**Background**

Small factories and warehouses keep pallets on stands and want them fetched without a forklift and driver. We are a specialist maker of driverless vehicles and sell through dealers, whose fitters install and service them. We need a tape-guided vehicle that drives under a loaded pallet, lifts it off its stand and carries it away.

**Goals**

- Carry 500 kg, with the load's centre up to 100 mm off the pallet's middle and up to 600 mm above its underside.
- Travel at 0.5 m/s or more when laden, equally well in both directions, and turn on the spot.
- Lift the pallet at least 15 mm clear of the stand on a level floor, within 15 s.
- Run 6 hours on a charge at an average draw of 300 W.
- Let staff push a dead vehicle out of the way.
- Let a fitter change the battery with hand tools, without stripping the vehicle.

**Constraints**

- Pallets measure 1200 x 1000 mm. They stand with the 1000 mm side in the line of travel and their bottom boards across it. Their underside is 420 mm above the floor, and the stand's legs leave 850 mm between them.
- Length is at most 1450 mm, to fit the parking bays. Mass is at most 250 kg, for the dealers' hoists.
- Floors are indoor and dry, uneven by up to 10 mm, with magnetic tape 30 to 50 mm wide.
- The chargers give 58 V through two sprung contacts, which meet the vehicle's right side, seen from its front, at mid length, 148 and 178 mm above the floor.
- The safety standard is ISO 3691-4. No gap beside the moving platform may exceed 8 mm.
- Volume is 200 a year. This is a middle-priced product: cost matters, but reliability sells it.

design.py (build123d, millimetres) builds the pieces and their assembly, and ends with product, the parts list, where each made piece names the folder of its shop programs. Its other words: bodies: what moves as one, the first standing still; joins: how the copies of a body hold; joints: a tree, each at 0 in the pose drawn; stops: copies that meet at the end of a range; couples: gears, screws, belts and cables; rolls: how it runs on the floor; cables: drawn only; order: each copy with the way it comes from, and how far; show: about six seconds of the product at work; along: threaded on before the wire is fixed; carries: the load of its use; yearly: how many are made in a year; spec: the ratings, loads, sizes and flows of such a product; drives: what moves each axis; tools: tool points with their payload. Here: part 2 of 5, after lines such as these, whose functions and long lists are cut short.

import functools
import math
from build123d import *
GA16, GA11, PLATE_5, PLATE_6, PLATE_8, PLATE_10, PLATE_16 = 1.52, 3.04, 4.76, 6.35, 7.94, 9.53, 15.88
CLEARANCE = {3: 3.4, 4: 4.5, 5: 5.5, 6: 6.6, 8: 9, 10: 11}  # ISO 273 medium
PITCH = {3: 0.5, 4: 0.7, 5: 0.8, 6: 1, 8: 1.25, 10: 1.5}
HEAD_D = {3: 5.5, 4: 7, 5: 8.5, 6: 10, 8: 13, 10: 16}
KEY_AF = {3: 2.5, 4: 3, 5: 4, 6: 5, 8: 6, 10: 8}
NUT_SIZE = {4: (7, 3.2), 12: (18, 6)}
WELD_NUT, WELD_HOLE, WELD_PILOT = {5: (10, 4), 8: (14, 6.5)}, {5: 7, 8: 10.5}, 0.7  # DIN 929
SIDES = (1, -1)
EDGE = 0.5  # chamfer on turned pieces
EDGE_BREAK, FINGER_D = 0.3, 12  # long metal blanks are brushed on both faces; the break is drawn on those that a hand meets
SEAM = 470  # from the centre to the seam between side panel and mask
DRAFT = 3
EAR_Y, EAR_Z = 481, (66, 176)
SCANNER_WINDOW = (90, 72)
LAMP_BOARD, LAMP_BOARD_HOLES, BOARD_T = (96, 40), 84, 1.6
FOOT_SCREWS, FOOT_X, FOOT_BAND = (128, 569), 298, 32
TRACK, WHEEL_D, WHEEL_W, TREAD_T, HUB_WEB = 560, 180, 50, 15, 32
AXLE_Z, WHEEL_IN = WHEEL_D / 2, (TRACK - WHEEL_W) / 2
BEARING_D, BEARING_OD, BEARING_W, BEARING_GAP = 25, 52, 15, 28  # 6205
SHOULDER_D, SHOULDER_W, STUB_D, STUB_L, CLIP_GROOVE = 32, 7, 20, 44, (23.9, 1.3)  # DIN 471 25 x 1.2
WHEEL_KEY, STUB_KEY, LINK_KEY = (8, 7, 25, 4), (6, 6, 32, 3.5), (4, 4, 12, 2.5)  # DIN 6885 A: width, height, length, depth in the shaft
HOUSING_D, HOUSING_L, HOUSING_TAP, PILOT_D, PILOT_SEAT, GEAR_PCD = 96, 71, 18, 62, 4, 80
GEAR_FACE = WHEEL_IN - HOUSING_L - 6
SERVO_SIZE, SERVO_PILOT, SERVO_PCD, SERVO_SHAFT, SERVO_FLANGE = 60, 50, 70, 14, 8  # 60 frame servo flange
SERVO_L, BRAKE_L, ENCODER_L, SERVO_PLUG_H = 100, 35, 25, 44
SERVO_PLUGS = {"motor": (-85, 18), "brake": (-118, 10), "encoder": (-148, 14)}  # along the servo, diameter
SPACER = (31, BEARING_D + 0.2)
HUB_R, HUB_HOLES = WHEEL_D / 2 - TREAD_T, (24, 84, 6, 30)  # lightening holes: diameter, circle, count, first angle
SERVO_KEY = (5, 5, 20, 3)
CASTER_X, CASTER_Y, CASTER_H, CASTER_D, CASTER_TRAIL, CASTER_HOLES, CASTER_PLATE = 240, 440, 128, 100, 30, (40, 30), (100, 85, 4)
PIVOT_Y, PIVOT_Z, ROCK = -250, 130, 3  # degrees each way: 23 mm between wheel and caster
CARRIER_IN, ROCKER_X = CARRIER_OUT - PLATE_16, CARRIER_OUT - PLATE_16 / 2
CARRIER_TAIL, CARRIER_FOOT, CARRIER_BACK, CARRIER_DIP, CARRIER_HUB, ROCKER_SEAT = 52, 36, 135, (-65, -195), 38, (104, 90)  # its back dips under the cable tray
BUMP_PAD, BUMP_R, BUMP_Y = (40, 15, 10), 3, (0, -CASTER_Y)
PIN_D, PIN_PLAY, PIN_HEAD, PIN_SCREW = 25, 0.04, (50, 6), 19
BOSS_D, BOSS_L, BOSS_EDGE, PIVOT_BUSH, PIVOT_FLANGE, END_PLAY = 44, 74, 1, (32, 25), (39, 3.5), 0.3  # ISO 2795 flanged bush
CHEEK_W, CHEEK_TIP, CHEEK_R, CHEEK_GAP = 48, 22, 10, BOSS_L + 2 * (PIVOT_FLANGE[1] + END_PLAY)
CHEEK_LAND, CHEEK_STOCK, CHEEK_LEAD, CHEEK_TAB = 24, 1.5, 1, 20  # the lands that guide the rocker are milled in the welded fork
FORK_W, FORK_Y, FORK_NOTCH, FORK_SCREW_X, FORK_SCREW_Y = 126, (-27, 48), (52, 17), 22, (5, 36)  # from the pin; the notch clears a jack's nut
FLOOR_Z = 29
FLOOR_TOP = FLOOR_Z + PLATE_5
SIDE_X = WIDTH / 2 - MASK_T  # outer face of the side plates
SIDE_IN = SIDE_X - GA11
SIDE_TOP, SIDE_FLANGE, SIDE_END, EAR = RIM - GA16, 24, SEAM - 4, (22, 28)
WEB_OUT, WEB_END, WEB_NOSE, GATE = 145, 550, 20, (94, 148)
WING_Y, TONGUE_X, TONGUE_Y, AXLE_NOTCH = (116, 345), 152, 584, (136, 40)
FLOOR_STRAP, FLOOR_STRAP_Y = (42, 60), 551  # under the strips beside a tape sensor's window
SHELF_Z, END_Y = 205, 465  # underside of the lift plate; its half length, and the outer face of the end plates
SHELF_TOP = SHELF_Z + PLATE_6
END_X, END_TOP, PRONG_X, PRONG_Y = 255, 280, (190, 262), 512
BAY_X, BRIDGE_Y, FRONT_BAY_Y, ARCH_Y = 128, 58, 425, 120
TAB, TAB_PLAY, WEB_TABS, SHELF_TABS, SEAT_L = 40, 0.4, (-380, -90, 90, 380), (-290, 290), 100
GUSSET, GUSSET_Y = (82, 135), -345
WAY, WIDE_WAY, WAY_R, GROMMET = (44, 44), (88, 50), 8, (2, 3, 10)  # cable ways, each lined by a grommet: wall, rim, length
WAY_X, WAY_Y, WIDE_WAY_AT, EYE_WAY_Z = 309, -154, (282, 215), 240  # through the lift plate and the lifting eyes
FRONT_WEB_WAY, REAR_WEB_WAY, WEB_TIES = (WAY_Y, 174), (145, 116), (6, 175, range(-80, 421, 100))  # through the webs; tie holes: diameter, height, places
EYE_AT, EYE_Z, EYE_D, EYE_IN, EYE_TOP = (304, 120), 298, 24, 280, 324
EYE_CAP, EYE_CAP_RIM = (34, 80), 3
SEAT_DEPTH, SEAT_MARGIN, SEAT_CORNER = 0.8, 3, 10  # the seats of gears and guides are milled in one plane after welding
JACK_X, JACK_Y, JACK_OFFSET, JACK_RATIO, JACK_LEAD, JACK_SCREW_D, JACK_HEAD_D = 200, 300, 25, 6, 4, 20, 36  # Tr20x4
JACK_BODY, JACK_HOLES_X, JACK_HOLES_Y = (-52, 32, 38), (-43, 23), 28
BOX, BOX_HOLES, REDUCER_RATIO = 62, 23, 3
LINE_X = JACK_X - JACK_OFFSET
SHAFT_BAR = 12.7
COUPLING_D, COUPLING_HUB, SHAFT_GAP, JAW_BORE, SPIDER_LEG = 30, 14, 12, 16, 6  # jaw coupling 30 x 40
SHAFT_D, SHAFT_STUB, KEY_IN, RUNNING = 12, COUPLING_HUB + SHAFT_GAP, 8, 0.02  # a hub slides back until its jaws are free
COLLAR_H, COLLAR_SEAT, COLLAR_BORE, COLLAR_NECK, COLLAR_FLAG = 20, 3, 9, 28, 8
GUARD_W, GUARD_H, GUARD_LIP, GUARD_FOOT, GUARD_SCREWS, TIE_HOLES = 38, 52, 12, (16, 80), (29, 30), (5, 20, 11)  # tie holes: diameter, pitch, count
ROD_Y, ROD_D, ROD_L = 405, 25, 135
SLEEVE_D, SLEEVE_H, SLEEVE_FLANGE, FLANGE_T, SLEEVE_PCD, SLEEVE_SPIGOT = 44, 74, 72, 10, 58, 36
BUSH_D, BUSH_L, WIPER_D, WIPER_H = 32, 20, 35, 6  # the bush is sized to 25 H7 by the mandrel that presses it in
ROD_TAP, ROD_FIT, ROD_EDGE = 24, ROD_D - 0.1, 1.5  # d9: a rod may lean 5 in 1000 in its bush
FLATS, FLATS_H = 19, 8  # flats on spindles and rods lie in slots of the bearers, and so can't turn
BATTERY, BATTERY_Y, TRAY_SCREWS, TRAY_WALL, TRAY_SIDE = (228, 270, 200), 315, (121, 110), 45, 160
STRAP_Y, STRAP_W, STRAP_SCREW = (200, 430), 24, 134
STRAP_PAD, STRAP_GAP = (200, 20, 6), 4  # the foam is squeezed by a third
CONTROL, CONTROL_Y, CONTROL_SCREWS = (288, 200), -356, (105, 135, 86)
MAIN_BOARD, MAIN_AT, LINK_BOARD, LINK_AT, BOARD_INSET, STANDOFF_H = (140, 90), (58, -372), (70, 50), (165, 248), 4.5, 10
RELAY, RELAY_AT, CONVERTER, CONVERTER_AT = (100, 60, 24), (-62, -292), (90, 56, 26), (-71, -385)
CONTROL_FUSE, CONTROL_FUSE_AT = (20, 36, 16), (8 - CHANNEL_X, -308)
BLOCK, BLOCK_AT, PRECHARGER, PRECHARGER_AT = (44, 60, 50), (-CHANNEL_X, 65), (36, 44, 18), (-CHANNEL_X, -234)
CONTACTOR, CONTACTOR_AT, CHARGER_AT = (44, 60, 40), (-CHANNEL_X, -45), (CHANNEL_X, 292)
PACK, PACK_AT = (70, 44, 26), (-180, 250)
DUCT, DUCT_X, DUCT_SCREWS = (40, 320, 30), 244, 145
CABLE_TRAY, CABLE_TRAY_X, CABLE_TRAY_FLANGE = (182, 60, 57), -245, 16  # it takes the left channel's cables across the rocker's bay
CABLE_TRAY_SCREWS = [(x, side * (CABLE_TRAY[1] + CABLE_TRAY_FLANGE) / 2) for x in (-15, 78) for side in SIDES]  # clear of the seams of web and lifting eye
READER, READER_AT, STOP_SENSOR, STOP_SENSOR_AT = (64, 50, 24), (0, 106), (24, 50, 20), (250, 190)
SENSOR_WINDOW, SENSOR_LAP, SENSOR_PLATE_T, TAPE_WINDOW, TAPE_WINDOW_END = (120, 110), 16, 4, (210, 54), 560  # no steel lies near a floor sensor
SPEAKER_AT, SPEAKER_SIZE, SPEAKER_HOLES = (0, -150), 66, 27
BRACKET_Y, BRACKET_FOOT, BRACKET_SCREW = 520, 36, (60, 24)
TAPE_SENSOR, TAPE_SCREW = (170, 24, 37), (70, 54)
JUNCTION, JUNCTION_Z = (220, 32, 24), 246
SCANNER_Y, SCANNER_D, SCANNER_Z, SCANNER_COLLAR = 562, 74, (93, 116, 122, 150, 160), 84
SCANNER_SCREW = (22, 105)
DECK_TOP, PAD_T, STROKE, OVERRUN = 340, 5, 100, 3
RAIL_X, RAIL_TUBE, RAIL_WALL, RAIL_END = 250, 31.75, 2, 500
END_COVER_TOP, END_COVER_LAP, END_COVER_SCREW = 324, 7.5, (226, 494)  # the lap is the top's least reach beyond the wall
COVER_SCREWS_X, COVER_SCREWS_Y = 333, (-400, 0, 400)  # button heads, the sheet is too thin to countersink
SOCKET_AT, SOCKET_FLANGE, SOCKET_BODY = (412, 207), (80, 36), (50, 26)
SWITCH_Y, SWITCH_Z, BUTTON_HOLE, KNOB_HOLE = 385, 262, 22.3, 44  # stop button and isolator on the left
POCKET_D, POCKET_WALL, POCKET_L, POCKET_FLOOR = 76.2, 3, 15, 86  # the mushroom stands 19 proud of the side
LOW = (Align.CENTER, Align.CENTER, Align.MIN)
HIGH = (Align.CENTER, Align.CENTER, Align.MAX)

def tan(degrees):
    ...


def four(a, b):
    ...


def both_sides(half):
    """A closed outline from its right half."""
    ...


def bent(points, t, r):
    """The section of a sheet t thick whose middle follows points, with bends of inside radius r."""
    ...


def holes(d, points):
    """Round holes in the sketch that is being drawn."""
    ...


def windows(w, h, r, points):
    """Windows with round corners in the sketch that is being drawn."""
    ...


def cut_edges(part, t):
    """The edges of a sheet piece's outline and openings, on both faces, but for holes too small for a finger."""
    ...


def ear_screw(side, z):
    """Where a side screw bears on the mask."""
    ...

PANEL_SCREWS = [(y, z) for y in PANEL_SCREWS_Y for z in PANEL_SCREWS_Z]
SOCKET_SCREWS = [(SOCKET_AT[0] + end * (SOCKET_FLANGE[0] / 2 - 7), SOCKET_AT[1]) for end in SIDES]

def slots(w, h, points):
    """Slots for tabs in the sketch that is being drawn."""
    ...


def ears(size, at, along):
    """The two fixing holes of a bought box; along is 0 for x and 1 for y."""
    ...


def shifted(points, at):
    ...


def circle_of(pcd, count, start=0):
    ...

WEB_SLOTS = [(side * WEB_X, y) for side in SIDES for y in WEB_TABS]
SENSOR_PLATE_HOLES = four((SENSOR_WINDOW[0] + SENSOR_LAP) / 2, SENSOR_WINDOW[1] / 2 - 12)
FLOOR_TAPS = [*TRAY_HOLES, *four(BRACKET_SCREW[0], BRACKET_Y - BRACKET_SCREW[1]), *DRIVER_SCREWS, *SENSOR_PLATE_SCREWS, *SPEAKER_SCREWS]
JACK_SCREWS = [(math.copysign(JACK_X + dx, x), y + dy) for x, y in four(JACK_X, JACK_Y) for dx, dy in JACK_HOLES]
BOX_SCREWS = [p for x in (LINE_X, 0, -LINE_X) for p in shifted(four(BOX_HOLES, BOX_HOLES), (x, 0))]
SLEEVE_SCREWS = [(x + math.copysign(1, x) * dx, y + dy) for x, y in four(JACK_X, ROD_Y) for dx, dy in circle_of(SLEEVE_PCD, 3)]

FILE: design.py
CONTROL_HOLES = [(side * x, CONTROL_Y + y) for side in SIDES for x, y in ((CONTROL_SCREWS[0], -CONTROL_SCREWS[2]), (CONTROL_SCREWS[1], CONTROL_SCREWS[2] - 40))]
STRAP_HOLES = [(side * STRAP_SCREW, y) for y in STRAP_Y for side in SIDES]
WING_SCREWS = [p for size, at in ((BLOCK, BLOCK_AT), (CONTACTOR, CONTACTOR_AT), (PRECHARGER, PRECHARGER_AT), (CONTROL_FUSE, CONTROL_FUSE_AT), (CONTACTOR, CHARGER_AT)) for p in ears(size, at, 1)]
DUCT_HOLES = [(DUCT_X, end * DUCT_SCREWS) for end in SIDES]
CHEEK_IN = CHEEK_GAP / 2 - CHEEK_STOCK  # from the fork's middle to a cheek's inner face, as cut
CHEEKS_X = [end * (CHEEK_IN + PLATE_16 / 2) for end in SIDES]
FORK_HOLES = [(end * FORK_SCREW_X, y) for end in SIDES for y in FORK_SCREW_Y]
FORKS_AT = [(side * ROCKER_X, PIVOT_Y) for side in SIDES]
FORK_SCREWS = [p for at in FORKS_AT for p in shifted(FORK_HOLES, at)]
CABLE_TRAY_HOLES = shifted(CABLE_TRAY_SCREWS, (CABLE_TRAY_X, WAY_Y))
WIDE_WAYS = [(side * WIDE_WAY_AT[0], WIDE_WAY_AT[1]) for side in SIDES]
GUARD_Y, GUARD_L = (JACK_Y - JACK_BODY[2] + BOX / 2) / 2, JACK_Y - JACK_BODY[2] - BOX / 2 - 6
GUARD_HOLES = [(x, y + end * GUARD_SCREWS[1]) for x, y in four(LINE_X + GUARD_SCREWS[0], GUARD_Y) for end in SIDES]
COLLAR_Z = SHELF_Z - OVERRUN - STROKE - COLLAR_H
LIMIT_Z = (COLLAR_Z, COLLAR_Z + COLLAR_FLAG + STROKE)  # the collar's flange comes to a switch's axis at each end of the stroke
TAPE_Y = BRACKET_Y + TAPE_SENSOR[1] / 2


def board_holes(size, at=(0, 0)):
    return shifted(four(size[0] / 2 - BOARD_INSET, size[1] / 2 - BOARD_INSET), at)


def make_floor(brushed=True):
    """A spine between the webs, with two wings behind the wheels; the rockers come up from below beside it."""
    with BuildPart() as floor:
        with BuildSketch() as outline:
            Rectangle(2 * TONGUE_X, 2 * TONGUE_Y)
            with Locations((0, sum(WING_Y) / 2)):
                Rectangle(2 * SIDE_IN, WING_Y[1] - WING_Y[0])
            fillet([v for v in outline.vertices() if abs(abs(v.X) - TONGUE_X) < 0.1], 10)
            windows(2 * (TONGUE_X - AXLE_NOTCH[0]), AXLE_NOTCH[1], 6, [(side * TONGUE_X, 0) for side in SIDES])
            slots(PLATE_5, TAB, WEB_SLOTS)
            holes(JACK_HEAD_D + 10, [(side * JACK_X, JACK_Y) for side in SIDES])  # the stop collars go in from below
            windows(*TAPE_WINDOW, 6, [(0, end * (TAPE_WINDOW_END - TAPE_WINDOW[1] / 2)) for end in SIDES])
            windows(*SENSOR_WINDOW, 10, [READER_AT, STOP_SENSOR_AT])
            holes(14, shifted([(0, 0), *circle_of(38, 6)], SPEAKER_AT))
            holes(CLEARANCE[6], four(*FOOT_SCREWS))
            holes(4, FLOOR_TAPS)
        extrude(amount=PLATE_5)
        if brushed:
            mouths = [e for e in floor.edges().group_by(Axis.Z)[0] if e.is_closed and 2 * e.radius < CLEARANCE[4]]  # the tapped holes are countersunk from below
            chamfer([*cut_edges(floor.part, PLATE_5), *mouths], EDGE_BREAK)
    return floor.part


def make_floor_strap():
    """It is welded under a strip of the floor, where the web has ended; the bumper screw's head lies in its hole."""
    with BuildPart() as strap:
        with BuildSketch():
            RectangleRounded(*FLOOR_STRAP, 8)
            holes(14, [(0, FLOOR_STRAP_Y - FOOT_SCREWS[1])])
        extrude(amount=GA11)
    return strap.part


def make_sensor_plate():
    """An acetal pane under a window of the floor; a floor sensor stands in its middle."""
    with BuildPart() as plate:
        with BuildSketch():
            RectangleRounded(SENSOR_WINDOW[0] + 2 * SENSOR_LAP, SENSOR_WINDOW[1] + SENSOR_LAP, 8)
        extrude(amount=SENSOR_PLATE_T)
        with Locations(*[(x, y, SENSOR_PLATE_T) for x, y in (*SENSOR_PLATE_HOLES, *ears(READER, (0, 0), 1))]):
            CounterSinkHole(CLEARANCE[4] / 2, 1.12 * 4, counter_sink_angle=90)
    return plate.part


def make_web():
    """An inner wall of the chassis, drawn in (y, z)."""
    with BuildPart() as web:
        with BuildSketch():
            Polygon(*both_sides([(WEB_END, FLOOR_TOP), (WEB_END, FLOOR_TOP + WEB_NOSE), (END_Y - 3, SHELF_Z)]), align=None)
            for z, t in ((FLOOR_TOP, PLATE_5), (SHELF_Z, PLATE_6)):
                with Locations(*[(y, z) for y in WEB_TABS]):
                    Rectangle(TAB, 2 * t - 2)
            windows(GATE[0], 2 * (GATE[1] - FLOOR_TOP), 10, [(0, FLOOR_TOP)])
            windows(110, 70, 15, [(-215, 100), (245, 100)])
            windows(*WAY, WAY_R, [FRONT_WEB_WAY, REAR_WEB_WAY])
            holes(WEB_TIES[0], [(y, WEB_TIES[1]) for y in WEB_TIES[2]])
            windows(120, 50, 15, [(end * 405, 80) for end in SIDES])
            slots(TAB, PLATE_10, [(CASTER_Y, CASTER_H + PLATE_10 / 2)])
            holes(12, [(-JACK_Y, z) for z in LIMIT_Z])  # M12 x 1 for the limit switches
        extrude(amount=PLATE_5 / 2, both=True)
    return web.part


def make_caster_seat():
    """Its origin is on the caster's swivel axis."""
    inner, outer = WEB_OUT - CASTER_X, SIDE_IN - CASTER_X
    with BuildPart() as seat:
        with BuildSketch():
            with Locations(((inner + outer) / 2, 0)):
                Rectangle(outer - inner, SEAT_L)
            with Locations((inner, 0)):
                Rectangle(2 * PLATE_5 - 2, TAB)
            with Locations((outer, 0)):
                Rectangle(2 * GA11 - 1, TAB / 2)
            holes(8, four(*CASTER_HOLES))
        extrude(amount=PLATE_10)
    return seat.part


def lift_seats():
    """The seats of jacks, gear boxes and guides: x, y, width, length, corner radius."""
    left, right, half = JACK_BODY
    margin, across = 2 * SEAT_MARGIN, SLEEVE_FLANGE + 2 * SEAT_MARGIN
    return [*[(x, y, right - left + margin, 2 * half + margin, SEAT_CORNER) for x, y in four(JACK_X + (left + right) / 2, JACK_Y)],
            *[(x, 0, BOX + margin, BOX + margin, SEAT_CORNER) for x in (LINE_X, 0, -LINE_X)],
            *[(x, y, across, across, SEAT_CORNER) for x, y in four(JACK_X, ROD_Y)]]


def make_lift_plate(seated=True):
    with BuildPart() as plate:
        with BuildSketch():
            Rectangle(2 * SIDE_IN, 2 * END_Y)
            with Locations(*[(side * sum(PRONG_X) / 2, 0) for side in SIDES]):  # the end covers stand on these
                RectangleRounded(PRONG_X[1] - PRONG_X[0], 2 * PRONG_Y, 6)
            with Locations(*[(side * SIDE_IN, y) for side in SIDES for y in SHELF_TABS]):
                Rectangle(2 * GA11 - 1, TAB)
            windows(2 * BAY_X, FRONT_BAY_Y - BRIDGE_Y, 12, [(0, -(FRONT_BAY_Y + BRIDGE_Y) / 2)])
            windows(2 * BAY_X, 2 * (END_Y - BRIDGE_Y), 12, [(0, END_Y)])
            windows(2 * 66, SOCKET_FLANGE[0] + 4, 10, [(SIDE_IN, SOCKET_AT[0])])
            windows(*WIDE_WAY, WAY_R, WIDE_WAYS)
            windows(*WAY, WAY_R, [(-WAY_X, WAY_Y)])
            slots(PLATE_5, TAB, WEB_SLOTS)
            slots(PLATE_16 + 1, CHEEK_TAB, [(x + dx, y) for x, y in FORKS_AT for dx in CHEEKS_X])  # the cheeks' tabs set each fork square
            holes(CLEARANCE[8], FORK_SCREWS)
            holes(JACK_SCREW_D + 4, four(JACK_X, JACK_Y))
            holes(SLEEVE_SPIGOT + 0.5, four(JACK_X, ROD_Y))
            holes(WELD_HOLE[8], JACK_SCREWS)
            holes(6, [*BOX_SCREWS, *SLEEVE_SCREWS, *CONTROL_HOLES, *STRAP_HOLES])
            holes(5, [*four(*END_COVER_SCREW), *WING_SCREWS])
            holes(4, [*DUCT_HOLES, *GUARD_HOLES, *CABLE_TRAY_HOLES])
        extrude(amount=PLATE_6)
        if seated:
            with BuildSketch(Plane.XY.offset(PLATE_6)):
                for x, y, *size in lift_seats():
                    with Locations((x, y)):
                        RectangleRounded(*size)
            extrude(amount=-SEAT_DEPTH, mode=Mode.SUBTRACT)
    return plate.part


def ear_screws():
    """Where the mask screws of the right side bear, front and rear."""
    return [turn * ear_screw(side, z).location for turn, side in ((Location(), 1), (Rot(0, 0, 180), -1)) for z in EAR_Z]


def side_plate(side, cuts):
    """Outer face on x = 0, with a top flange for the cover and ears for the masks; cuts is a sketch in (y, z). The left one stands half turned."""
    middle, top = -GA11 / 2, SIDE_TOP - GA11 / 2
    root = SEAM - GA11 / 2 * tan(DRAFT / 2)
    ear = [(middle, SIDE_END), (middle, root), (middle - EAR[0] * tan(DRAFT), root + EAR[0])]
    with BuildPart() as plate:
        with BuildSketch(Plane.XZ):
            add(bent([(middle, FLOOR_Z), (middle, top), (-SIDE_FLANGE, top)], GA11, PLATE_5))
        extrude(amount=SIDE_END, both=True)
        with BuildSketch(*[Plane.XY.offset(z) for z in EAR_Z]):
            for end in SIDES:
                add(bent([(x, end * y) for x, y in ear], GA11, PLATE_5))
        extrude(amount=EAR[1] / 2, both=True)
        with BuildSketch(Plane.YZ):
            add(cuts)
            with Locations((0, FLOOR_Z)):
                RectangleRounded(2 * ARCH_Y, 2 * (SHELF_Z - FLOOR_Z), 12)  # the wheel goes in here
            with Locations(*[(end * 278, 128) for end in SIDES]):
                RectangleRounded(100, 100, 15)
            with Locations(*[(y, 262) for y in (-235, 0, 235)]):
                RectangleRounded(180, 56, 15)
            with Locations((side * CASTER_Y, CASTER_H + PLATE_10 / 2)):
                Rectangle(TAB / 2 + TAB_PLAY, PLATE_10 + TAB_PLAY)
            with Locations(*[(y, SHELF_Z + PLATE_6 / 2) for y in SHELF_TABS]):
                Rectangle(TAB + TAB_PLAY, PLATE_6 + TAB_PLAY)
            with Locations(*PANEL_SCREWS):
                Circle(WELD_HOLE[5] / 2)
        extrude(amount=-GA11, mode=Mode.SUBTRACT)
        with Locations(*[(COVER_SCREWS_X - SIDE_X, y, top) for y in COVER_SCREWS_Y]):
            Cylinder(WELD_HOLE[5] / 2, GA11, mode=Mode.SUBTRACT)
        with Locations(*[Pos(-SIDE_X, 0) * at for at in ear_screws()]):
            Cylinder(WELD_HOLE[5] / 2, 6 * GA11, mode=Mode.SUBTRACT)
    return plate.part


def make_right_side_plate():
    with BuildSketch() as cuts:
        with Locations(SOCKET_AT):
            RectangleRounded(SOCKET_BODY[0] + 1, SOCKET_BODY[1] + 1, 3)
        with Locations(*SOCKET_SCREWS):
            Circle(CLEARANCE[4] / 2)
    return side_plate(1, cuts.sketch)


def make_left_side_plate():
    with BuildSketch() as cuts:
        with Locations((SWITCH_Y, SWITCH_Z)):
            Circle(POCKET_D / 2 - POCKET_WALL)
        with Locations((-SWITCH_Y, SWITCH_Z)):
            Circle(BUTTON_HOLE / 2)
    return side_plate(-1, cuts.sketch)


def make_side_gusset():
    """Drawn from the corner between side plate and lift plate; it stays the side plate ahead of the wheel."""
    reach, depth = GUSSET
    with BuildPart() as gusset:
        with BuildSketch():
            Polygon((0, -8), (-8, 0), (-reach, 0), (-reach, -12), (-12, -depth), (0, -depth), align=None)
        extrude(amount=PLATE_5)
    return gusset.part


def make_lifting_eye():
    """A bulkhead across a side channel, drawn in (x, z), with a way for the cables under its eye."""
    with BuildPart() as eye:
        with BuildSketch() as outline:
            Polygon((EYE_IN, SHELF_TOP), (SIDE_IN, SHELF_TOP), (SIDE_IN, EYE_TOP), (EYE_IN, EYE_TOP), align=None)
            fillet(outline.vertices().group_by(Axis.Y)[-1], 16)
            holes(EYE_D, [(EYE_AT[0], EYE_Z)])
            windows(*WAY, WAY_R, [(WAY_X, EYE_WAY_Z)])
        extrude(amount=PLATE_8)
    return eye.part


def make_pocket_tube():
    return ring(POCKET_D, POCKET_D - 2 * POCKET_WALL, POCKET_L)


def make_pocket_floor():
    return ring(POCKET_FLOOR, BUTTON_HOLE, GA11)


def make_end_plate():
    """Drawn in (x, z); it stiffens the lift plate's end and carries a junction box."""
    with BuildPart() as plate:
        with BuildSketch():
            Polygon(*both_sides([(END_X, SHELF_TOP), (END_X, END_TOP)]), align=None)
            holes(4, [*ears(JUNCTION, (0, JUNCTION_Z), 0), *ears(PACK, PACK_AT, 0)])
            holes(3, board_holes(LINK_BOARD, LINK_AT))
        extrude(amount=PLATE_6)
    return plate.part


# ---------------------------------------------------------------- drive units

GEAR_SCREWS, HOUSING_SCREWS = circle_of(GEAR_PCD, 4, 45), circle_of(GEAR_PCD, 2)


def turned(profile):
    """A solid of revolution about z from its (radius, z) corners."""
    with BuildPart() as body:
        with BuildSketch(Plane.XZ):
            with BuildLine():
                Polyline(*profile, close=True)
            make_face()
        revolve(axis=Axis.Z)
    return body.part


def ring(outer, bore, height, edge=0):
    with BuildPart() as body:
        Cylinder(outer / 2, height, align=LOW)
        Cylinder(bore / 2, height, align=LOW, mode=Mode.SUBTRACT)
        if edge:
            chamfer(body.edges().filter_by(GeomType.CIRCLE), edge)
    return body.part


def key_seat(d, key, z):
    """The plane of a keyway's floor on the +x side of a shaft along z."""
    return Plane((d / 2 - key[3], 0, z), (0, 0, 1), (1, 0, 0))


def keyway(d, key, z):
    with BuildPart() as way:
        with BuildSketch(key_seat(d, key, z)):
            SlotOverall(key[2], key[0])
        extrude(amount=key[1])
    return way.part


def keyway_reach(d, key):
    return d / 2 - key[3] + key[1] + 0.3


def hub_keyway(d, key, low, high):
    """The broached slot on the +x side of a bore."""
    with BuildPart() as way:
        with Locations((0, 0, low)):
            Box(keyway_reach(d, key), key[0], high - low, align=(Align.MIN, Align.CENTER, Align.MIN))
    return way.part


def tapped_hole(d, depth):
    """A blind tapped hole from z = 0 downward, with its tap drill and the drill's point."""
    core, drilled = (d - PITCH[d]) / 2, depth + 4 * PITCH[d]
    return turned([(0, 0), (d / 2, 0), (d / 2, -depth), (core, -depth), (core, -drilled), (0, -drilled - core * tan(31))])


def pad_seat(y):
    """The height of the seat of a bump stop at y, which meets the lift plate when the rocker has turned by ROCK."""
    reach, turn = abs(y - PIVOT_Y) + BUMP_PAD[0] / 2, math.radians(ROCK)
    return PIVOT_Z + (SHELF_Z - PIVOT_Z - reach * math.sin(turn)) / math.cos(turn) - BUMP_PAD[2]


def make_carrier(brushed=True):
    """The rocker's beam, drawn in (y, z): the wheel's housing at its tail, the boss in its middle, the caster's seat under its nose."""
    horn, nose = (pad_seat(y) for y in BUMP_Y)
    half, tip, seat = BUMP_PAD[0] / 2 + 5, -CASTER_Y - ROCKER_SEAT[1] / 2, CASTER_H + PLATE_10
    with BuildPart() as carrier:
        with BuildSketch() as outline:
            Polygon((CARRIER_TAIL, CARRIER_FOOT), (CARRIER_TAIL, CARRIER_BACK), (half, horn), (-half, horn), *[(y, CARRIER_BACK) for y in CARRIER_DIP],
                    (PIVOT_Y + BOSS_D / 2, PIVOT_Z + CARRIER_HUB), (half + 10 - CASTER_Y, nose), (tip, nose),
                    (tip, seat), (tip + ROCKER_SEAT[1] + 10, seat), (PIVOT_Y - BOSS_D / 2, PIVOT_Z - CARRIER_HUB), (-CARRIER_TAIL, CARRIER_FOOT), align=None)
            fillet([v for v in outline.vertices() if v.Y < CARRIER_BACK + 1], 20)
            with Locations((-CASTER_Y, seat)):
                Rectangle(TAB, 2 * PLATE_10 - 4)
            holes(PILOT_D, [(0, AXLE_Z)])
            holes(BOSS_D + 0.2, [(PIVOT_Y, PIVOT_Z)])
            holes(CLEARANCE[6], shifted([*GEAR_SCREWS, *HOUSING_SCREWS], (0, AXLE_Z)))
        extrude(amount=PLATE_16)
        if brushed:
            chamfer([e for e in cut_edges(carrier.part, PLATE_16) if not e.is_closed], EDGE_BREAK)
    return carrier.part


def make_rocker_seat():
    """Its origin is on the front caster's swivel axis."""
    with BuildPart() as seat:
        with BuildSketch():
            RectangleRounded(*ROCKER_SEAT, 8)
            slots(PLATE_16, TAB, [(ROCKER_X - CASTER_X, 0)])
            holes(8, four(*CASTER_HOLES))
        extrude(amount=PLATE_10)
    return seat.part


def make_pivot_boss():
    return ring(BOSS_D, PIVOT_BUSH[0], BOSS_L, BOSS_EDGE)


def make_fork_base():
    """Its origin is over the middle of the pin; with two cheeks it is the rocker's fork, which is screwed under the lift plate."""
    with BuildPart() as base:
        with BuildSketch():
            with Locations((0, sum(FORK_Y) / 2)):
                RectangleRounded(FORK_W, FORK_Y[1] - FORK_Y[0], 5)
            windows(FORK_NOTCH[0], 2 * FORK_NOTCH[1], 6, [(0, FORK_Y[0])])
            slots(PLATE_16, CHEEK_TAB, [(x, 0) for x in CHEEKS_X])
            holes(8, FORK_HOLES)
        extrude(amount=PLATE_10)
    return base.part


def make_pivot_cheek(faced=True):
    """Drawn in (y, z) about the pin, with its inner face on z = 0; its tab passes through the fork's base into the lift plate."""
    top = SHELF_Z - PLATE_10 - PIVOT_Z
    with BuildPart() as cheek:
        with BuildSketch() as outline:
            with Locations((0, top)):
                Rectangle(CHEEK_W, top + CHEEK_TIP, align=(Align.CENTER, Align.MAX))
                Rectangle(CHEEK_TAB, 2 * (PLATE_10 + PLATE_6 - 1))
            fillet(outline.vertices().group_by(Axis.Y)[0], CHEEK_R)
            holes(PIN_D, [(0, 0)])
            holes(6, [(0, PIN_SCREW)])
        extrude(amount=PLATE_16)
        if faced:
            with BuildSketch(Plane.YZ):  # the land, with a lead-in at the tip
                Polygon((CHEEK_LAND, 0), (CHEEK_LAND, CHEEK_STOCK), (CHEEK_LEAD - CHEEK_TIP, CHEEK_STOCK), (-CHEEK_TIP, CHEEK_STOCK + CHEEK_LEAD), (-CHEEK_TIP, 0), align=None)
            extrude(amount=CHEEK_W, both=True, mode=Mode.SUBTRACT)
    return cheek.part


PIN_L, PIN_R = 2 * (CHEEK_IN + PLATE_16) + 2, (PIN_D - PIN_PLAY) / 2
PIN_PROFILE = [(PIN_R - 1.5, -PIN_L), (PIN_R, 1.5 - PIN_L), (PIN_R, 0), (PIN_HEAD[0] / 2 - EDGE, 0), (PIN_HEAD[0] / 2, EDGE), (PIN_HEAD[0] / 2, PIN_HEAD[1] - EDGE), (PIN_HEAD[0] / 2 - EDGE, PIN_HEAD[1])]


def make_pivot_pin():
    """A screw through its head holds it in and keeps it from turning."""
    with BuildPart() as pin:
        add(turned([(0, -PIN_L), *PIN_PROFILE, (0, PIN_HEAD[1])]))
        with Locations((0, PIN_SCREW)):
            Cylinder(CLEARANCE[6] / 2, PIN_HEAD[1], align=LOW, mode=Mode.SUBTRACT)
    return pin.part


def make_bump_stop():
    with BuildPart() as stop:
        with BuildSketch():
            RectangleRounded(*BUMP_PAD[:2], BUMP_R)
        extrude(amount=BUMP_PAD[2])
    return stop.part


INNER_BEARING = -SHOULDER_W - 2 * BEARING_W - BEARING_GAP  # along the axle, from the wheel's inner face
OUTER_BEARING = -SHOULDER_W - BEARING_W
LAND_Z, HOUSING_BODY = WHEEL_IN - GEAR_FACE + INNER_BEARING + BEARING_W, CARRIER_IN - GEAR_FACE  # along the housing, from the gearbox's face
NOSE_FIT = PILOT_D / 2 - 0.02
HOUSING_OUTSIDE = [(HOUSING_D / 2 - EDGE, 0), (HOUSING_D / 2, EDGE), (HOUSING_D / 2, HOUSING_BODY - EDGE), (HOUSING_D / 2 - EDGE, HOUSING_BODY), (NOSE_FIT, HOUSING_BODY),
                   (NOSE_FIT, HOUSING_L - 1), (NOSE_FIT - 1, HOUSING_L)]
BORE_R = BEARING_OD / 2 - 0.012  # N7
HOUSING_INSIDE = [(BORE_R + EDGE, HOUSING_L), (BORE_R, HOUSING_L - EDGE), (BORE_R, LAND_Z + BEARING_GAP), (BORE_R - 3, LAND_Z + BEARING_GAP),
                  (BORE_R - 3, LAND_Z), (BORE_R, LAND_Z), (BORE_R, PILOT_SEAT + EDGE), (BORE_R + EDGE, PILOT_SEAT), (PILOT_D / 2, PILOT_SEAT), (PILOT_D / 2, 1), (PILOT_D / 2 + 1, 0)]


def make_bearing_housing():
    """Its nose pilots in the carrier, and the gearbox pilots in its other end."""
    with BuildPart() as housing:
        add(turned(HOUSING_OUTSIDE + HOUSING_INSIDE))
        with Locations(*GEAR_SCREWS):
            Cylinder(CLEARANCE[6] / 2, HOUSING_BODY, align=LOW, mode=Mode.SUBTRACT)
        with Locations(*[(x, y, HOUSING_BODY) for x, y in HOUSING_SCREWS]):
            add(tapped_hole(6, HOUSING_TAP), mode=Mode.SUBTRACT)
    return housing.part


SEAT_R, FIT_R, STUB_R = BEARING_D / 2 + 0.005, (BEARING_D - RUNNING) / 2, (STUB_D - RUNNING) / 2  # k5 under the bearings, g6 in wheel and gearbox
STUB_END, AXLE_END = INNER_BEARING - 5 - STUB_L, HUB_WEB - 1
AXLE_PROFILE = [(STUB_R - 1, STUB_END), (STUB_R, STUB_END + 1), (STUB_R, INNER_BEARING - 5), (SEAT_R - 0.8, INNER_BEARING - 5), (SEAT_R, INNER_BEARING - 4.2),
                (SEAT_R, -SHOULDER_W), (SHOULDER_D / 2, -SHOULDER_W), (SHOULDER_D / 2, 0), (FIT_R, 0), (FIT_R, AXLE_END - 1), (FIT_R - 1, AXLE_END)]
WHEEL_KEY_Z, STUB_KEY_Z, AXLE_TAP = AXLE_END / 2, STUB_END + STUB_L / 2, 18


def make_axle():
    with BuildPart() as axle:
        add(turned([(0, STUB_END), *AXLE_PROFILE, (0, AXLE_END)]))
        with Locations((0, 0, INNER_BEARING - CLIP_GROOVE[1])):
            add(ring(SHOULDER_D, CLIP_GROOVE[0], CLIP_GROOVE[1]), mode=Mode.SUBTRACT)
        with Locations((0, 0, AXLE_END)):
            add(tapped_hole(8, AXLE_TAP), mode=Mode.SUBTRACT)
        add(keyway(BEARING_D, WHEEL_KEY, WHEEL_KEY_Z), mode=Mode.SUBTRACT)
        add(keyway(STUB_D, STUB_KEY, STUB_KEY_Z), mode=Mode.SUBTRACT)
    return axle.part


def make_bearing_spacer():
    return ring(*SPACER, BEARING_GAP, EDGE)


HUB_OUTSIDE = [(HUB_R - 1, 0), (HUB_R, 1), (HUB_R, WHEEL_W - 1), (HUB_R - 1, WHEEL_W)]
HUB_INSIDE = [(HUB_R - 7, WHEEL_W), (HUB_R - 12, HUB_WEB), (BEARING_D / 2 + 0.8, HUB_WEB), (BEARING_D / 2, HUB_WEB - 0.8), (BEARING_D / 2, 0.8), (BEARING_D / 2 + 0.8, 0)]


def make_wheel_hub():
    with BuildPart() as hub:
        add(turned(HUB_OUTSIDE + HUB_INSIDE))
        with Locations(*circle_of(*HUB_HOLES[1:])):
            Cylinder(HUB_HOLES[0] / 2, WHEEL_W, align=LOW, mode=Mode.SUBTRACT)
        add(hub_keyway(BEARING_D, WHEEL_KEY, 0, HUB_WEB), mode=Mode.SUBTRACT)
    return hub.part


def make_tread():
    with BuildPart() as tread:
        with BuildSketch(Plane.XZ) as section:
            Polygon((HUB_R, 1), (WHEEL_D / 2, 2), (WHEEL_D / 2, WHEEL_W - 2), (HUB_R, WHEEL_W - 1), align=None)
            fillet(section.vertices().group_by(Axis.X)[-1], 4)
        revolve(axis=Axis.Z)
    return tread.part


def make_wheel_washer():
    return ring(40, CLEARANCE[8], PLATE_5)


# ---------------------------------------------------------------- lift

BOX_TIP, WORM_TIP = BOX / 2 + SHAFT_STUB, JACK_BODY[2] + SHAFT_STUB
LINK_L = JACK_Y - WORM_TIP - BOX_TIP - 2 * SHAFT_GAP
CROSS_L = 2 * (LINE_X - BOX_TIP - SHAFT_GAP)
LINK_KEYS, CROSS_KEYS = (KEY_IN, LINK_L - KEY_IN), (KEY_IN, CROSS_L / 2, CROSS_L - KEY_IN)


def shaft_profile(d, length, edge=0.8):
    r = d / 2
    return [(r - edge, 0), (r, edge), (r, length - edge), (r - edge, length)]


def link_profile(length):
    """Bright bar, with each end turned down for a coupling."""
    first, seat = shaft_profile(SHAFT_D - RUNNING, length)[:2]
    end = [first, seat, (seat[0], SHAFT_STUB - 0.5), (SHAFT_BAR / 2, SHAFT_STUB)]
    return [*end, *[(r, length - z) for r, z in reversed(end)]]


def keyed_shaft(length, keys):
    with BuildPart() as shaft:
        add(turned([(0, 0), *link_profile(length), (0, length)]))
        for z in keys:
            add(keyway(SHAFT_D, LINK_KEY, z), mode=Mode.SUBTRACT)
    return shaft.part


def make_link_shaft():
    return keyed_shaft(LINK_L, LINK_KEYS)


def make_cross_shaft():
    return keyed_shaft(CROSS_L, CROSS_KEYS)


COLLAR_OUTSIDE = [(JACK_HEAD_D / 2 - EDGE, 0), (JACK_HEAD_D / 2, EDGE), (JACK_HEAD_D / 2, COLLAR_FLAG - EDGE), (JACK_HEAD_D / 2 - EDGE, COLLAR_FLAG), (COLLAR_NECK / 2, COLLAR_FLAG),
                  (COLLAR_NECK / 2, COLLAR_H - EDGE), (COLLAR_NECK / 2 - EDGE, COLLAR_H)]
COLLAR_INSIDE = [(JACK_SCREW_D / 2 + 0.6, COLLAR_H), (JACK_SCREW_D / 2 + 0.1, COLLAR_H - 0.5), (JACK_SCREW_D / 2 + 0.1, COLLAR_H - COLLAR_SEAT), (CLEARANCE[8] / 2, COLLAR_H - COLLAR_SEAT),
                 (CLEARANCE[8] / 2, COLLAR_BORE), (7.5, COLLAR_BORE), (7.5, 0)]


def make_stop_collar():
    return turned(COLLAR_OUTSIDE + COLLAR_INSIDE)


def make_shaft_guard():
    """A hood over a link shaft, with its origin under the shaft; the cables that cross are tied down on it."""
    side, foot, (reach, length), (tie, pitch, count) = GUARD_W / 2, GA16 / 2, GUARD_FOOT, TIE_HOLES
    with BuildPart() as guard:
        with BuildSketch(Plane.XZ):
            add(bent([(-side, GUARD_H - GUARD_LIP), (-side, GUARD_H), (side, GUARD_H), (side, foot), (side + reach, foot)], GA16, GA16))
        extrude(amount=GUARD_L / 2, both=True)
        with Locations(*[(side, end * (length + GUARD_L) / 2) for end in SIDES]):
            Box(2 * reach, GUARD_L, 4 * GA16, align=LOW, mode=Mode.SUBTRACT)
        with BuildSketch():
            with Locations(*[(GUARD_SCREWS[0], end * GUARD_SCREWS[1]) for end in SIDES]):
                Circle(CLEARANCE[4] / 2)
            with GridLocations(1, pitch, 1, count):
                Circle(tie / 2)
        extrude(amount=2 * GUARD_H, mode=Mode.SUBTRACT)
    return guard.part


def flats(top):
    """What is milled off the top of a rod or spindle to leave two flats."""
    with BuildPart() as waste:
        with Locations(*[(0, side * (FLATS / 2 + 5), top) for side in SIDES]):
            Box(JACK_HEAD_D, 10, FLATS_H, align=HIGH)
    return waste.part


def make_guide_rod():
    with BuildPart() as rod:
        add(turned([(0, 0), *shaft_profile(ROD_FIT, ROD_L, ROD_EDGE), (0, ROD_L)]))
        with Locations((0, 0, ROD_L)):
            add(tapped_hole(8, ROD_TAP), mode=Mode.SUBTRACT)
        add(flats(ROD_L), mode=Mode.SUBTRACT)
    return rod.part


BUSH_Z = SLEEVE_H - WIPER_H - BUSH_L

SLEEVE_OUTSIDE = [(SLEEVE_SPIGOT / 2 - 1, -5), (SLEEVE_SPIGOT / 2, -4), (SLEEVE_SPIGOT / 2, 0), (SLEEVE_FLANGE / 2 - 0.5, 0), (SLEEVE_FLANGE / 2, 0.5), (SLEEVE_FLANGE / 2, FLANGE_T - 0.5),
                  (SLEEVE_FLANGE / 2 - 0.5, FLANGE_T), (SLEEVE_D / 2, FLANGE_T), (SLEEVE_D / 2, SLEEVE_H - 1), (SLEEVE_D / 2 - 1, SLEEVE_H)]
SLEEVE_INSIDE = [(WIPER_D / 2 + 0.5, SLEEVE_H), (WIPER_D / 2, SLEEVE_H - 0.5), (WIPER_D / 2, SLEEVE_H - WIPER_H), (BUSH_D / 2 + 0.5, SLEEVE_H - WIPER_H), (BUSH_D / 2, SLEEVE_H - WIPER_H - 0.5),
                 (BUSH_D / 2, BUSH_Z), (ROD_D / 2 + 1, BUSH_Z), (ROD_D / 2 + 1, -5)]


def make_guide_sleeve():
    with BuildPart() as sleeve:
        add(turned(SLEEVE_OUTSIDE + SLEEVE_INSIDE))
        with Locations(*circle_of(SLEEVE_PCD, 3)):
            Cylinder(CLEARANCE[6] / 2, FLANGE_T, align=LOW, mode=Mode.SUBTRACT)
    return sleeve.part


# ---------------------------------------------------------------- brackets and boards

def make_battery_tray():
    side, wall, middle = BATTERY[0] / 2 + GA16 + 1, BATTERY[1] / 2 + GA16 + 1, GA16 / 2
    with BuildPart() as tray:
        with BuildSketch(Plane.YZ):
            add(bent([(-wall, TRAY_WALL), (-wall, middle), (wall, middle), (wall, TRAY_WALL)], GA16, GA16))
        extrude(amount=BAY_X - 1, both=True)
        with BuildSketch(*[Plane.XY.rotated((0, 0, turn)) for turn in (0, 180)]):  # reliefs for the side walls
            with Locations((side - 3 * GA16, 0)):
                Rectangle(BAY_X, TRAY_SIDE + 4 * GA16, align=(Align.MIN, Align.CENTER))
        extrude(amount=GA16, mode=Mode.SUBTRACT)
        with BuildSketch(Plane.XZ):
            add(bent(both_sides([(side, TRAY_WALL), (side, middle)]), GA16, GA16))
        extrude(amount=TRAY_SIDE / 2, both=True)
        with Locations(*four(*TRAY_SCREWS)):
            Cylinder(CLEARANCE[4] / 2, GA16, align=LOW, mode=Mode.SUBTRACT)
    return tray.part


BATTERY_Z = FLOOR_TOP + GA16
STRAP_Z = BATTERY_Z + BATTERY[2] + STRAP_GAP  # underside


def make_battery_strap():
    leg, toe, foot, top = BATTERY[0] / 2 + GA11, STRAP_SCREW + 8, GA11 / 2, STRAP_Z - SHELF_TOP + GA11 / 2
    with BuildPart() as strap:
        with BuildSketch(Plane.XZ):
            add(bent(both_sides([(toe, foot), (leg, foot), (leg, top)]), GA11, PLATE_5))
        extrude(amount=STRAP_W / 2, both=True)
        with Locations((STRAP_SCREW, 0), (-STRAP_SCREW, 0)):
            Cylinder(CLEARANCE[6] / 2, GA11, align=LOW, mode=Mode.SUBTRACT)
    return strap.part


def make_cable_tray():
    """A trough that hangs from z = 0 and runs along x; the lift plate is its lid, and the cables are tied to its floor."""
    (length, width, depth), (tie, pitch, _) = CABLE_TRAY, TIE_HOLES
    side, middle = (width - GA16) / 2, GA16 / 2
    with BuildPart() as tray:
        with BuildSketch(Plane.YZ):
            add(bent(both_sides([(width / 2 + CABLE_TRAY_FLANGE, -middle), (side, -middle), (side, middle - depth)]), GA16, GA16))
        extrude(amount=length / 2, both=True)
        with BuildSketch():
            with Locations(*CABLE_TRAY_SCREWS):
                Circle(CLEARANCE[4] / 2)
            with GridLocations(3 * pitch, 2 * pitch, 3, 2):
                Circle(tie / 2)
        extrude(amount=-depth, mode=Mode.SUBTRACT)
    return tray.part


def make_sensor_bracket():
    """Its front face is y = 0; it holds a tape sensor low down and a scanner above."""
    top, middle = SCANNER_Z[-1] - FLOOR_TOP, GA11 / 2
    shoulder = TAPE_SCREW[1] + 12 - FLOOR_TOP
    with BuildPart() as bracket:
        with BuildSketch(Plane.YZ):
            add(bent([(middle, top), (middle, middle), (BRACKET_FOOT, middle)], GA11, PLATE_5))
        extrude(amount=TAPE_SENSOR[0] / 2, both=True)
        with BuildSketch(Plane.XZ):
            Polygon(*both_sides([(TAPE_SENSOR[0] / 2, 0), (TAPE_SENSOR[0] / 2, shoulder), (SCANNER_WINDOW[0] / 2 + 10, shoulder + 30), (SCANNER_WINDOW[0] / 2 + 10, top)]), align=None)
            holes(CLEARANCE[4], [(side * x, z - FLOOR_TOP) for side in SIDES for x, z in (TAPE_SCREW, SCANNER_SCREW)])
            holes(16, [(0, SCANNER_Z[3] - 10 - FLOOR_TOP)])  # the scanner's plug
        extrude(amount=-BRACKET_FOOT, mode=Mode.INTERSECT)
        with Locations(*[(side * BRACKET_SCREW[0], BRACKET_SCREW[1]) for side in SIDES]):
            Cylinder(CLEARANCE[4] / 2, GA11, align=LOW, mode=Mode.SUBTRACT)
    return bracket.part


PLATE_UNIT_SCREWS = [*ears(RELAY, RELAY_AT, 0), *ears(CONVERTER, CONVERTER_AT, 0)]


def make_control_plate():
    with BuildPart() as plate:
        with BuildSketch():
            RectangleRounded(*CONTROL, 8)
            with Locations((0, -CONTROL_Y)):
                holes(CLEARANCE[6], CONTROL_HOLES)
                holes(4, PLATE_UNIT_SCREWS)
                holes(3, board_holes(MAIN_BOARD, MAIN_AT))
        extrude(amount=PLATE_5)
    return plate.part


def bare_board(size, points, d):
    with BuildPart() as board:
        with BuildSketch():
            RectangleRounded(*size, 2)
            holes(d, points)
        extrude(amount=BOARD_T)
    return board.part


def make_main_board():
    return bare_board(MAIN_BOARD, board_holes(MAIN_BOARD), 3.2)


def make_link_board():
    return bare_board(LINK_BOARD, board_holes(LINK_BOARD), 3.2)


def make_lamp_board():
    return bare_board(LAMP_BOARD, [(end * LAMP_BOARD_HOLES / 2, 0) for end in SIDES], 2.7)


# ---------------------------------------------------------------- bought: fasteners

def hexagon(across_flats, height, z=0):
    with BuildPart() as prism:
        with BuildSketch(Plane.XY.offset(z)):
            RegularPolygon(across_flats / 2, 6, major_radius=False)
        extrude(amount=height)
    return prism.part


def rod(d, low, high):
    return turned([(0, low), (d / 2, low), (d / 2, high), (0, high)])


def screw(d, length, head, socket):
    """head: the (radius, z) corners from the shank to the top."""
    with BuildPart() as body:
        add(turned([(0, -length), (0.4 * d, -length), (d / 2, 0.1 * d - length), *head, (0, head[-1][1])]))
        add(hexagon(socket, -0.4 * d, head[-1][1]), mode=Mode.SUBTRACT)
    return body.part


def cap_screw(d, length):  # ISO 4762
    r = HEAD_D[d] / 2
    return screw(d, length, [(d / 2, 0), (r, 0), (r, 0.9 * d), (0.9 * r, d)], KEY_AF[d])


def button_screw(d, length):  # ISO 7380
    r = {4: 3.8, 5: 4.75, 6: 5.25, 8: 7}[d]
    return screw(d, length, [(d / 2, 0), (r, 0), (r, 0.08 * d), (0.8 * r, 0.35 * d), (0.45 * r, 0.55 * d)], KEY_AF[d] - 1)


def sunk_screw(d, length):  # ISO 10642
    return screw(d, length, [(d / 2, -0.62 * d), (1.12 * d, 0)], KEY_AF[d] - 1)


def pan_screw(d, length):  # the cross recess is drawn as a socket
    return screw(d, length, [(d / 2, 0), (0.94 * d, 0), (0.94 * d, 0.45 * d), (0.6 * d, 0.8 * d)], 0.6 * d)


def set_screw(d, length):  # ISO 4026
    return screw(d, length, [(d / 2, 0)], d / 2)


def nut(d):
    with BuildPart() as body:
        add(hexagon(*NUT_SIZE[d]))
        Hole(d / 2)
    return body.part


def weld_nut(d):
    with BuildPart() as body:
        add(hexagon(*WELD_NUT[d]))
        add(rod(WELD_HOLE[d] - 0.1, -WELD_PILOT, 0))
        Hole(d / 2)
    return body.part


def standoff(d, height, stud):
    """With no stud it is tapped right through."""
    with BuildPart() as body:
        add(hexagon({3: 5.5, 5: 8}[d], height))
        if stud:
            add(rod(d, -stud, 0))
        add(rod(d, height - 2.4 * d if stud else 0, height), mode=Mode.SUBTRACT)
    return body.part


def parallel_key(key):
    with BuildPart() as body:
        with BuildSketch():
            SlotOverall(key[2], key[0])
        extrude(amount=key[1])
    return body.part


def make_circlip():
    with BuildPart() as clip:
        with BuildSketch():
            with Locations((0.5, 0)):
                Circle(14.5)
            with Locations((-14, 0)):
                RectangleRounded(4.6, 9, 1.5)
            Circle(CLIP_GROOVE[0] / 2, mode=Mode.SUBTRACT)
            Rectangle(20, 1.5, align=(Align.MAX, Align.CENTER), mode=Mode.SUBTRACT)
        extrude(amount=1.2)
    return clip.part


def make_eye_cap():  # its retaining bead is drawn as a plain shank
    width, length = EYE_CAP
    with BuildPart() as cap:
        with BuildSketch():
            RectangleRounded(width + 2 * EYE_CAP_RIM, length + 2 * EYE_CAP_RIM, 9)
        extrude(amount=1.5)
        with BuildSketch():
            RectangleRounded(width + 0.4, length + 0.4, 6.2)
            RectangleRounded(width - 4, length - 4, 4, mode=Mode.SUBTRACT)
        extrude(amount=-5)
    return cap.part


def grommet(size):  # its retaining bead is drawn as a plain shank
    (width, length), (wall, rim, shank) = size, GROMMET
    with BuildPart() as body:
        with BuildSketch():
            RectangleRounded(width + 2 * rim, length + 2 * rim, WAY_R + rim)
        extrude(amount=wall)
        with BuildSketch():
            RectangleRounded(width + 0.4, length + 0.4, WAY_R + 0.2)
        extrude(amount=-shank)
        with BuildSketch():
            RectangleRounded(width - 2 * wall, length - 2 * wall, WAY_R - wall)
        extrude(amount=shank, both=True, mode=Mode.SUBTRACT)
    return body.part


def make_tube_plug():  # its ribs, which fold over in the tube, are drawn as a plain shank
    shank = RAIL_TUBE - 2 * RAIL_WALL + 0.09
    with BuildPart() as plug:
        with BuildSketch():
            RectangleRounded(RAIL_TUBE, RAIL_TUBE, RAIL_WALL + 1)
        extrude(amount=3)
        with BuildSketch():
            RectangleRounded(shank, shank, 1.5)
            RectangleRounded(RAIL_TUBE - 8, RAIL_TUBE - 8, 1, mode=Mode.SUBTRACT)
        extrude(amount=-12)
    return plug.part


# ---------------------------------------------------------------- bought: bearings, guides and casters

def make_bearing_inner_ring():
    return ring(33.6, BEARING_D, BEARING_W, 0.3)


def make_bearing_outer_ring():
    r = BEARING_OD / 2
    return turned([(16.9, 0.5), (22, 0.5), (22, 0), (r - 0.3, 0), (r, 0.3), (r, BEARING_W - 0.3), (r - 0.3, BEARING_W), (22, BEARING_W), (22, BEARING_W - 0.5), (16.9, BEARING_W - 0.5)])


def make_wiper():
    return turned([(WIPER_D / 2 + 0.1, 0), (WIPER_D / 2 + 0.1, WIPER_H - 1), (ROD_D / 2 + 1, WIPER_H), (ROD_D / 2 - 0.25, WIPER_H), (ROD_D / 2 + 2, 0)])


def make_pivot_bush():
    (outer, length), (flange, t) = PIVOT_BUSH, PIVOT_FLANGE
    r, bore = outer / 2 + 0.025, PIN_D / 2 + 0.02
    return turned([(bore, t - length), (r - EDGE, t - length), (r, t + EDGE - length), (r, 0), (flange / 2, 0), (flange / 2, t), (bore + EDGE, t), (bore, t - EDGE)])


def make_coupling():
    """One hub of a jaw coupling; the shaft ends at z = 0, and two jaws stand beyond it."""
    with BuildPart() as hub:
        with Locations((0, 0, -COUPLING_HUB)):
            add(ring(COUPLING_D, SHAFT_D, COUPLING_HUB))
        with BuildSketch():
            with PolarLocations(0, 2):
                with Locations((SPIDER_LEG / 2, SPIDER_LEG / 2)):
                    Rectangle(COUPLING_D, COUPLING_D, align=Align.MIN)
            Circle(COUPLING_D / 2, mode=Mode.INTERSECT)
            Circle(JAW_BORE / 2, mode=Mode.SUBTRACT)
        extrude(amount=SHAFT_GAP - 1)
        add(hub_keyway(SHAFT_D, LINK_KEY, -COUPLING_HUB, 0), mode=Mode.SUBTRACT)
        with Locations(Location((SHAFT_D / 2, 0, -KEY_IN), (0, 90, 0))):
            Cylinder(4 / 2, COUPLING_D, align=LOW, mode=Mode.SUBTRACT)
    return hub.part


def make_spider():
    with BuildPart() as spider:
        with BuildSketch():
            Rectangle(COUPLING_D, SPIDER_LEG)
            Rectangle(SPIDER_LEG, COUPLING_D)
            Circle(COUPLING_D / 2, mode=Mode.INTERSECT)
            Circle(JAW_BORE / 2)
        extrude(amount=SHAFT_GAP / 2 - 1, both=True)
        with PolarLocations((COUPLING_D + JAW_BORE) / 4, 4):  # pips keep the hubs apart
            Cylinder(SPIDER_LEG / 2 - 1, SHAFT_GAP)
    return spider.part


CASTER_AXLE = Location((0, CASTER_TRAIL, CASTER_D / 2 - CASTER_H), (0, 90, 0))


def make_caster_plate():
    length, width, t = CASTER_PLATE
    with BuildPart() as plate:
        with BuildSketch():
            RectangleRounded(length, width, 8)
            holes(CLEARANCE[8], four(*CASTER_HOLES))
        extrude(amount=-t)
        add(turned([(0, -t), (32, -t), (32, -9), (8, -9), (8, -15), (12, -15), (12, -19), (0, -19)]))  # race and king pin
    return plate.part


def make_caster_fork():
    with BuildPart() as fork:
        add(rod(66, -23, -9.05))
        with BuildSketch(Plane.YZ):
            with Locations((0, -21)):
                Rectangle(60, 2)
            with Locations((CASTER_TRAIL, CASTER_D / 2 - CASTER_H)):
                Circle(18)
            make_hull()
        extrude(amount=6, both=True)
        add(turned([(0, -9), (8.05, -9), (8.05, -14.95), (12.05, -14.95), (12.05, -19.05), (0, -19.05)]), mode=Mode.SUBTRACT)
        with Locations(CASTER_AXLE):
            Cylinder(7.55, 20, mode=Mode.SUBTRACT)
    return fork.part


def make_caster_wheels():
    r = CASTER_D / 2
    half = [(7.5, 6.1), (16, 6.1), (16, 7), (r - 3, 7), (r, 10), (r, 28), (r - 3, 31), (r - 12, 31), (r - 15, 26), (16, 26), (14, 30), (0, 30)]
    return turned([*[(x, -z) for x, z in reversed(half)], *half])


# ---------------------------------------------------------------- bought: servos and gearing

SERVO_SCREWS = circle_of(SERVO_PCD, 4, 45)


def servo_segment(top, length):
    with BuildPart() as segment:
        with BuildSketch(Plane.XY.offset(top)):
            Rectangle(SERVO_SIZE, SERVO_SIZE)
            with Locations(*[(1.12 * x, 1.12 * y) for x, y in SERVO_SCREWS]):
                RectangleRounded(18, 18, 6, mode=Mode.SUBTRACT)  # the way for the flange screws
        extrude(amount=-length)
    return segment.part


def servo_plug(z, d):
    with BuildPart() as plug:
        with Locations(Location((0, SERVO_SIZE / 2 - 1, z), (-90, 0, 0))):
            Cylinder(d / 2, SERVO_PLUG_H - SERVO_SIZE / 2 + 1, align=LOW)
    return plug.part


def make_servo_stator():
    with BuildPart() as stator:
        with BuildSketch():
            RectangleRounded(SERVO_SIZE, SERVO_SIZE, 4)
            holes(CLEARANCE[5], SERVO_SCREWS)
        extrude(amount=-SERVO_FLANGE)
        add(servo_segment(-SERVO_FLANGE, SERVO_L - SERVO_FLANGE))
        add(rod(SERVO_PILOT - 0.04, 0, 3))
        add(servo_plug(*SERVO_PLUGS["motor"]))
        add(rod(SERVO_SHAFT + 0.1, -SERVO_L, 3), mode=Mode.SUBTRACT)
        add(rod(33, -85.05, -14.95), mode=Mode.SUBTRACT)
    return stator.part


def make_servo_brake():
    with BuildPart() as brake:
        add(servo_segment(-SERVO_L, BRAKE_L))
        add(servo_plug(*SERVO_PLUGS["brake"]))
        add(rod(SERVO_SHAFT + 0.1, -SERVO_L - BRAKE_L, 0), mode=Mode.SUBTRACT)
        add(rod(41, -SERVO_L - 9, -SERVO_L - 4), mode=Mode.SUBTRACT)
    return brake.part


def make_servo_encoder():
    top = -SERVO_L - BRAKE_L
    with BuildPart() as encoder:
        add(servo_segment(top, ENCODER_L))
        add(servo_plug(*SERVO_PLUGS["encoder"]))
        add(rod(36, top - 16, top), mode=Mode.SUBTRACT)
    return encoder.part


def make_servo_rotor():
    tail = -SERVO_L - BRAKE_L - 10
    with BuildPart() as rotor:
        add(rod(SERVO_SHAFT, tail, 30))
        add(rod(32, -85, -15))  # magnets
        add(rod(40, -SERVO_L - 8, -SERVO_L - 5))  # brake disc
        add(rod(32, tail, tail + 1))  # code disc
        add(keyway(SERVO_SHAFT, SERVO_KEY, 18))
    return rotor.part


def gear_input(reach):
    """The clamping sleeve and bevel pinion of a right-angle stage, in the servo's coordinates; reach is the distance to the output's axis."""
    with BuildPart() as pinion:
        add(turned([(0, 32), (SERVO_SHAFT / 2, 32), (SERVO_SHAFT / 2, 5), (13, 5), (13, 38), (7, 38), (7, reach - 22), (12, reach - 22), (12, reach - 17), (9, reach - 14), (0, reach - 14)]))
        add(hub_keyway(SERVO_SHAFT, SERVO_KEY, 5, 32), mode=Mode.SUBTRACT)
    return pinion.part
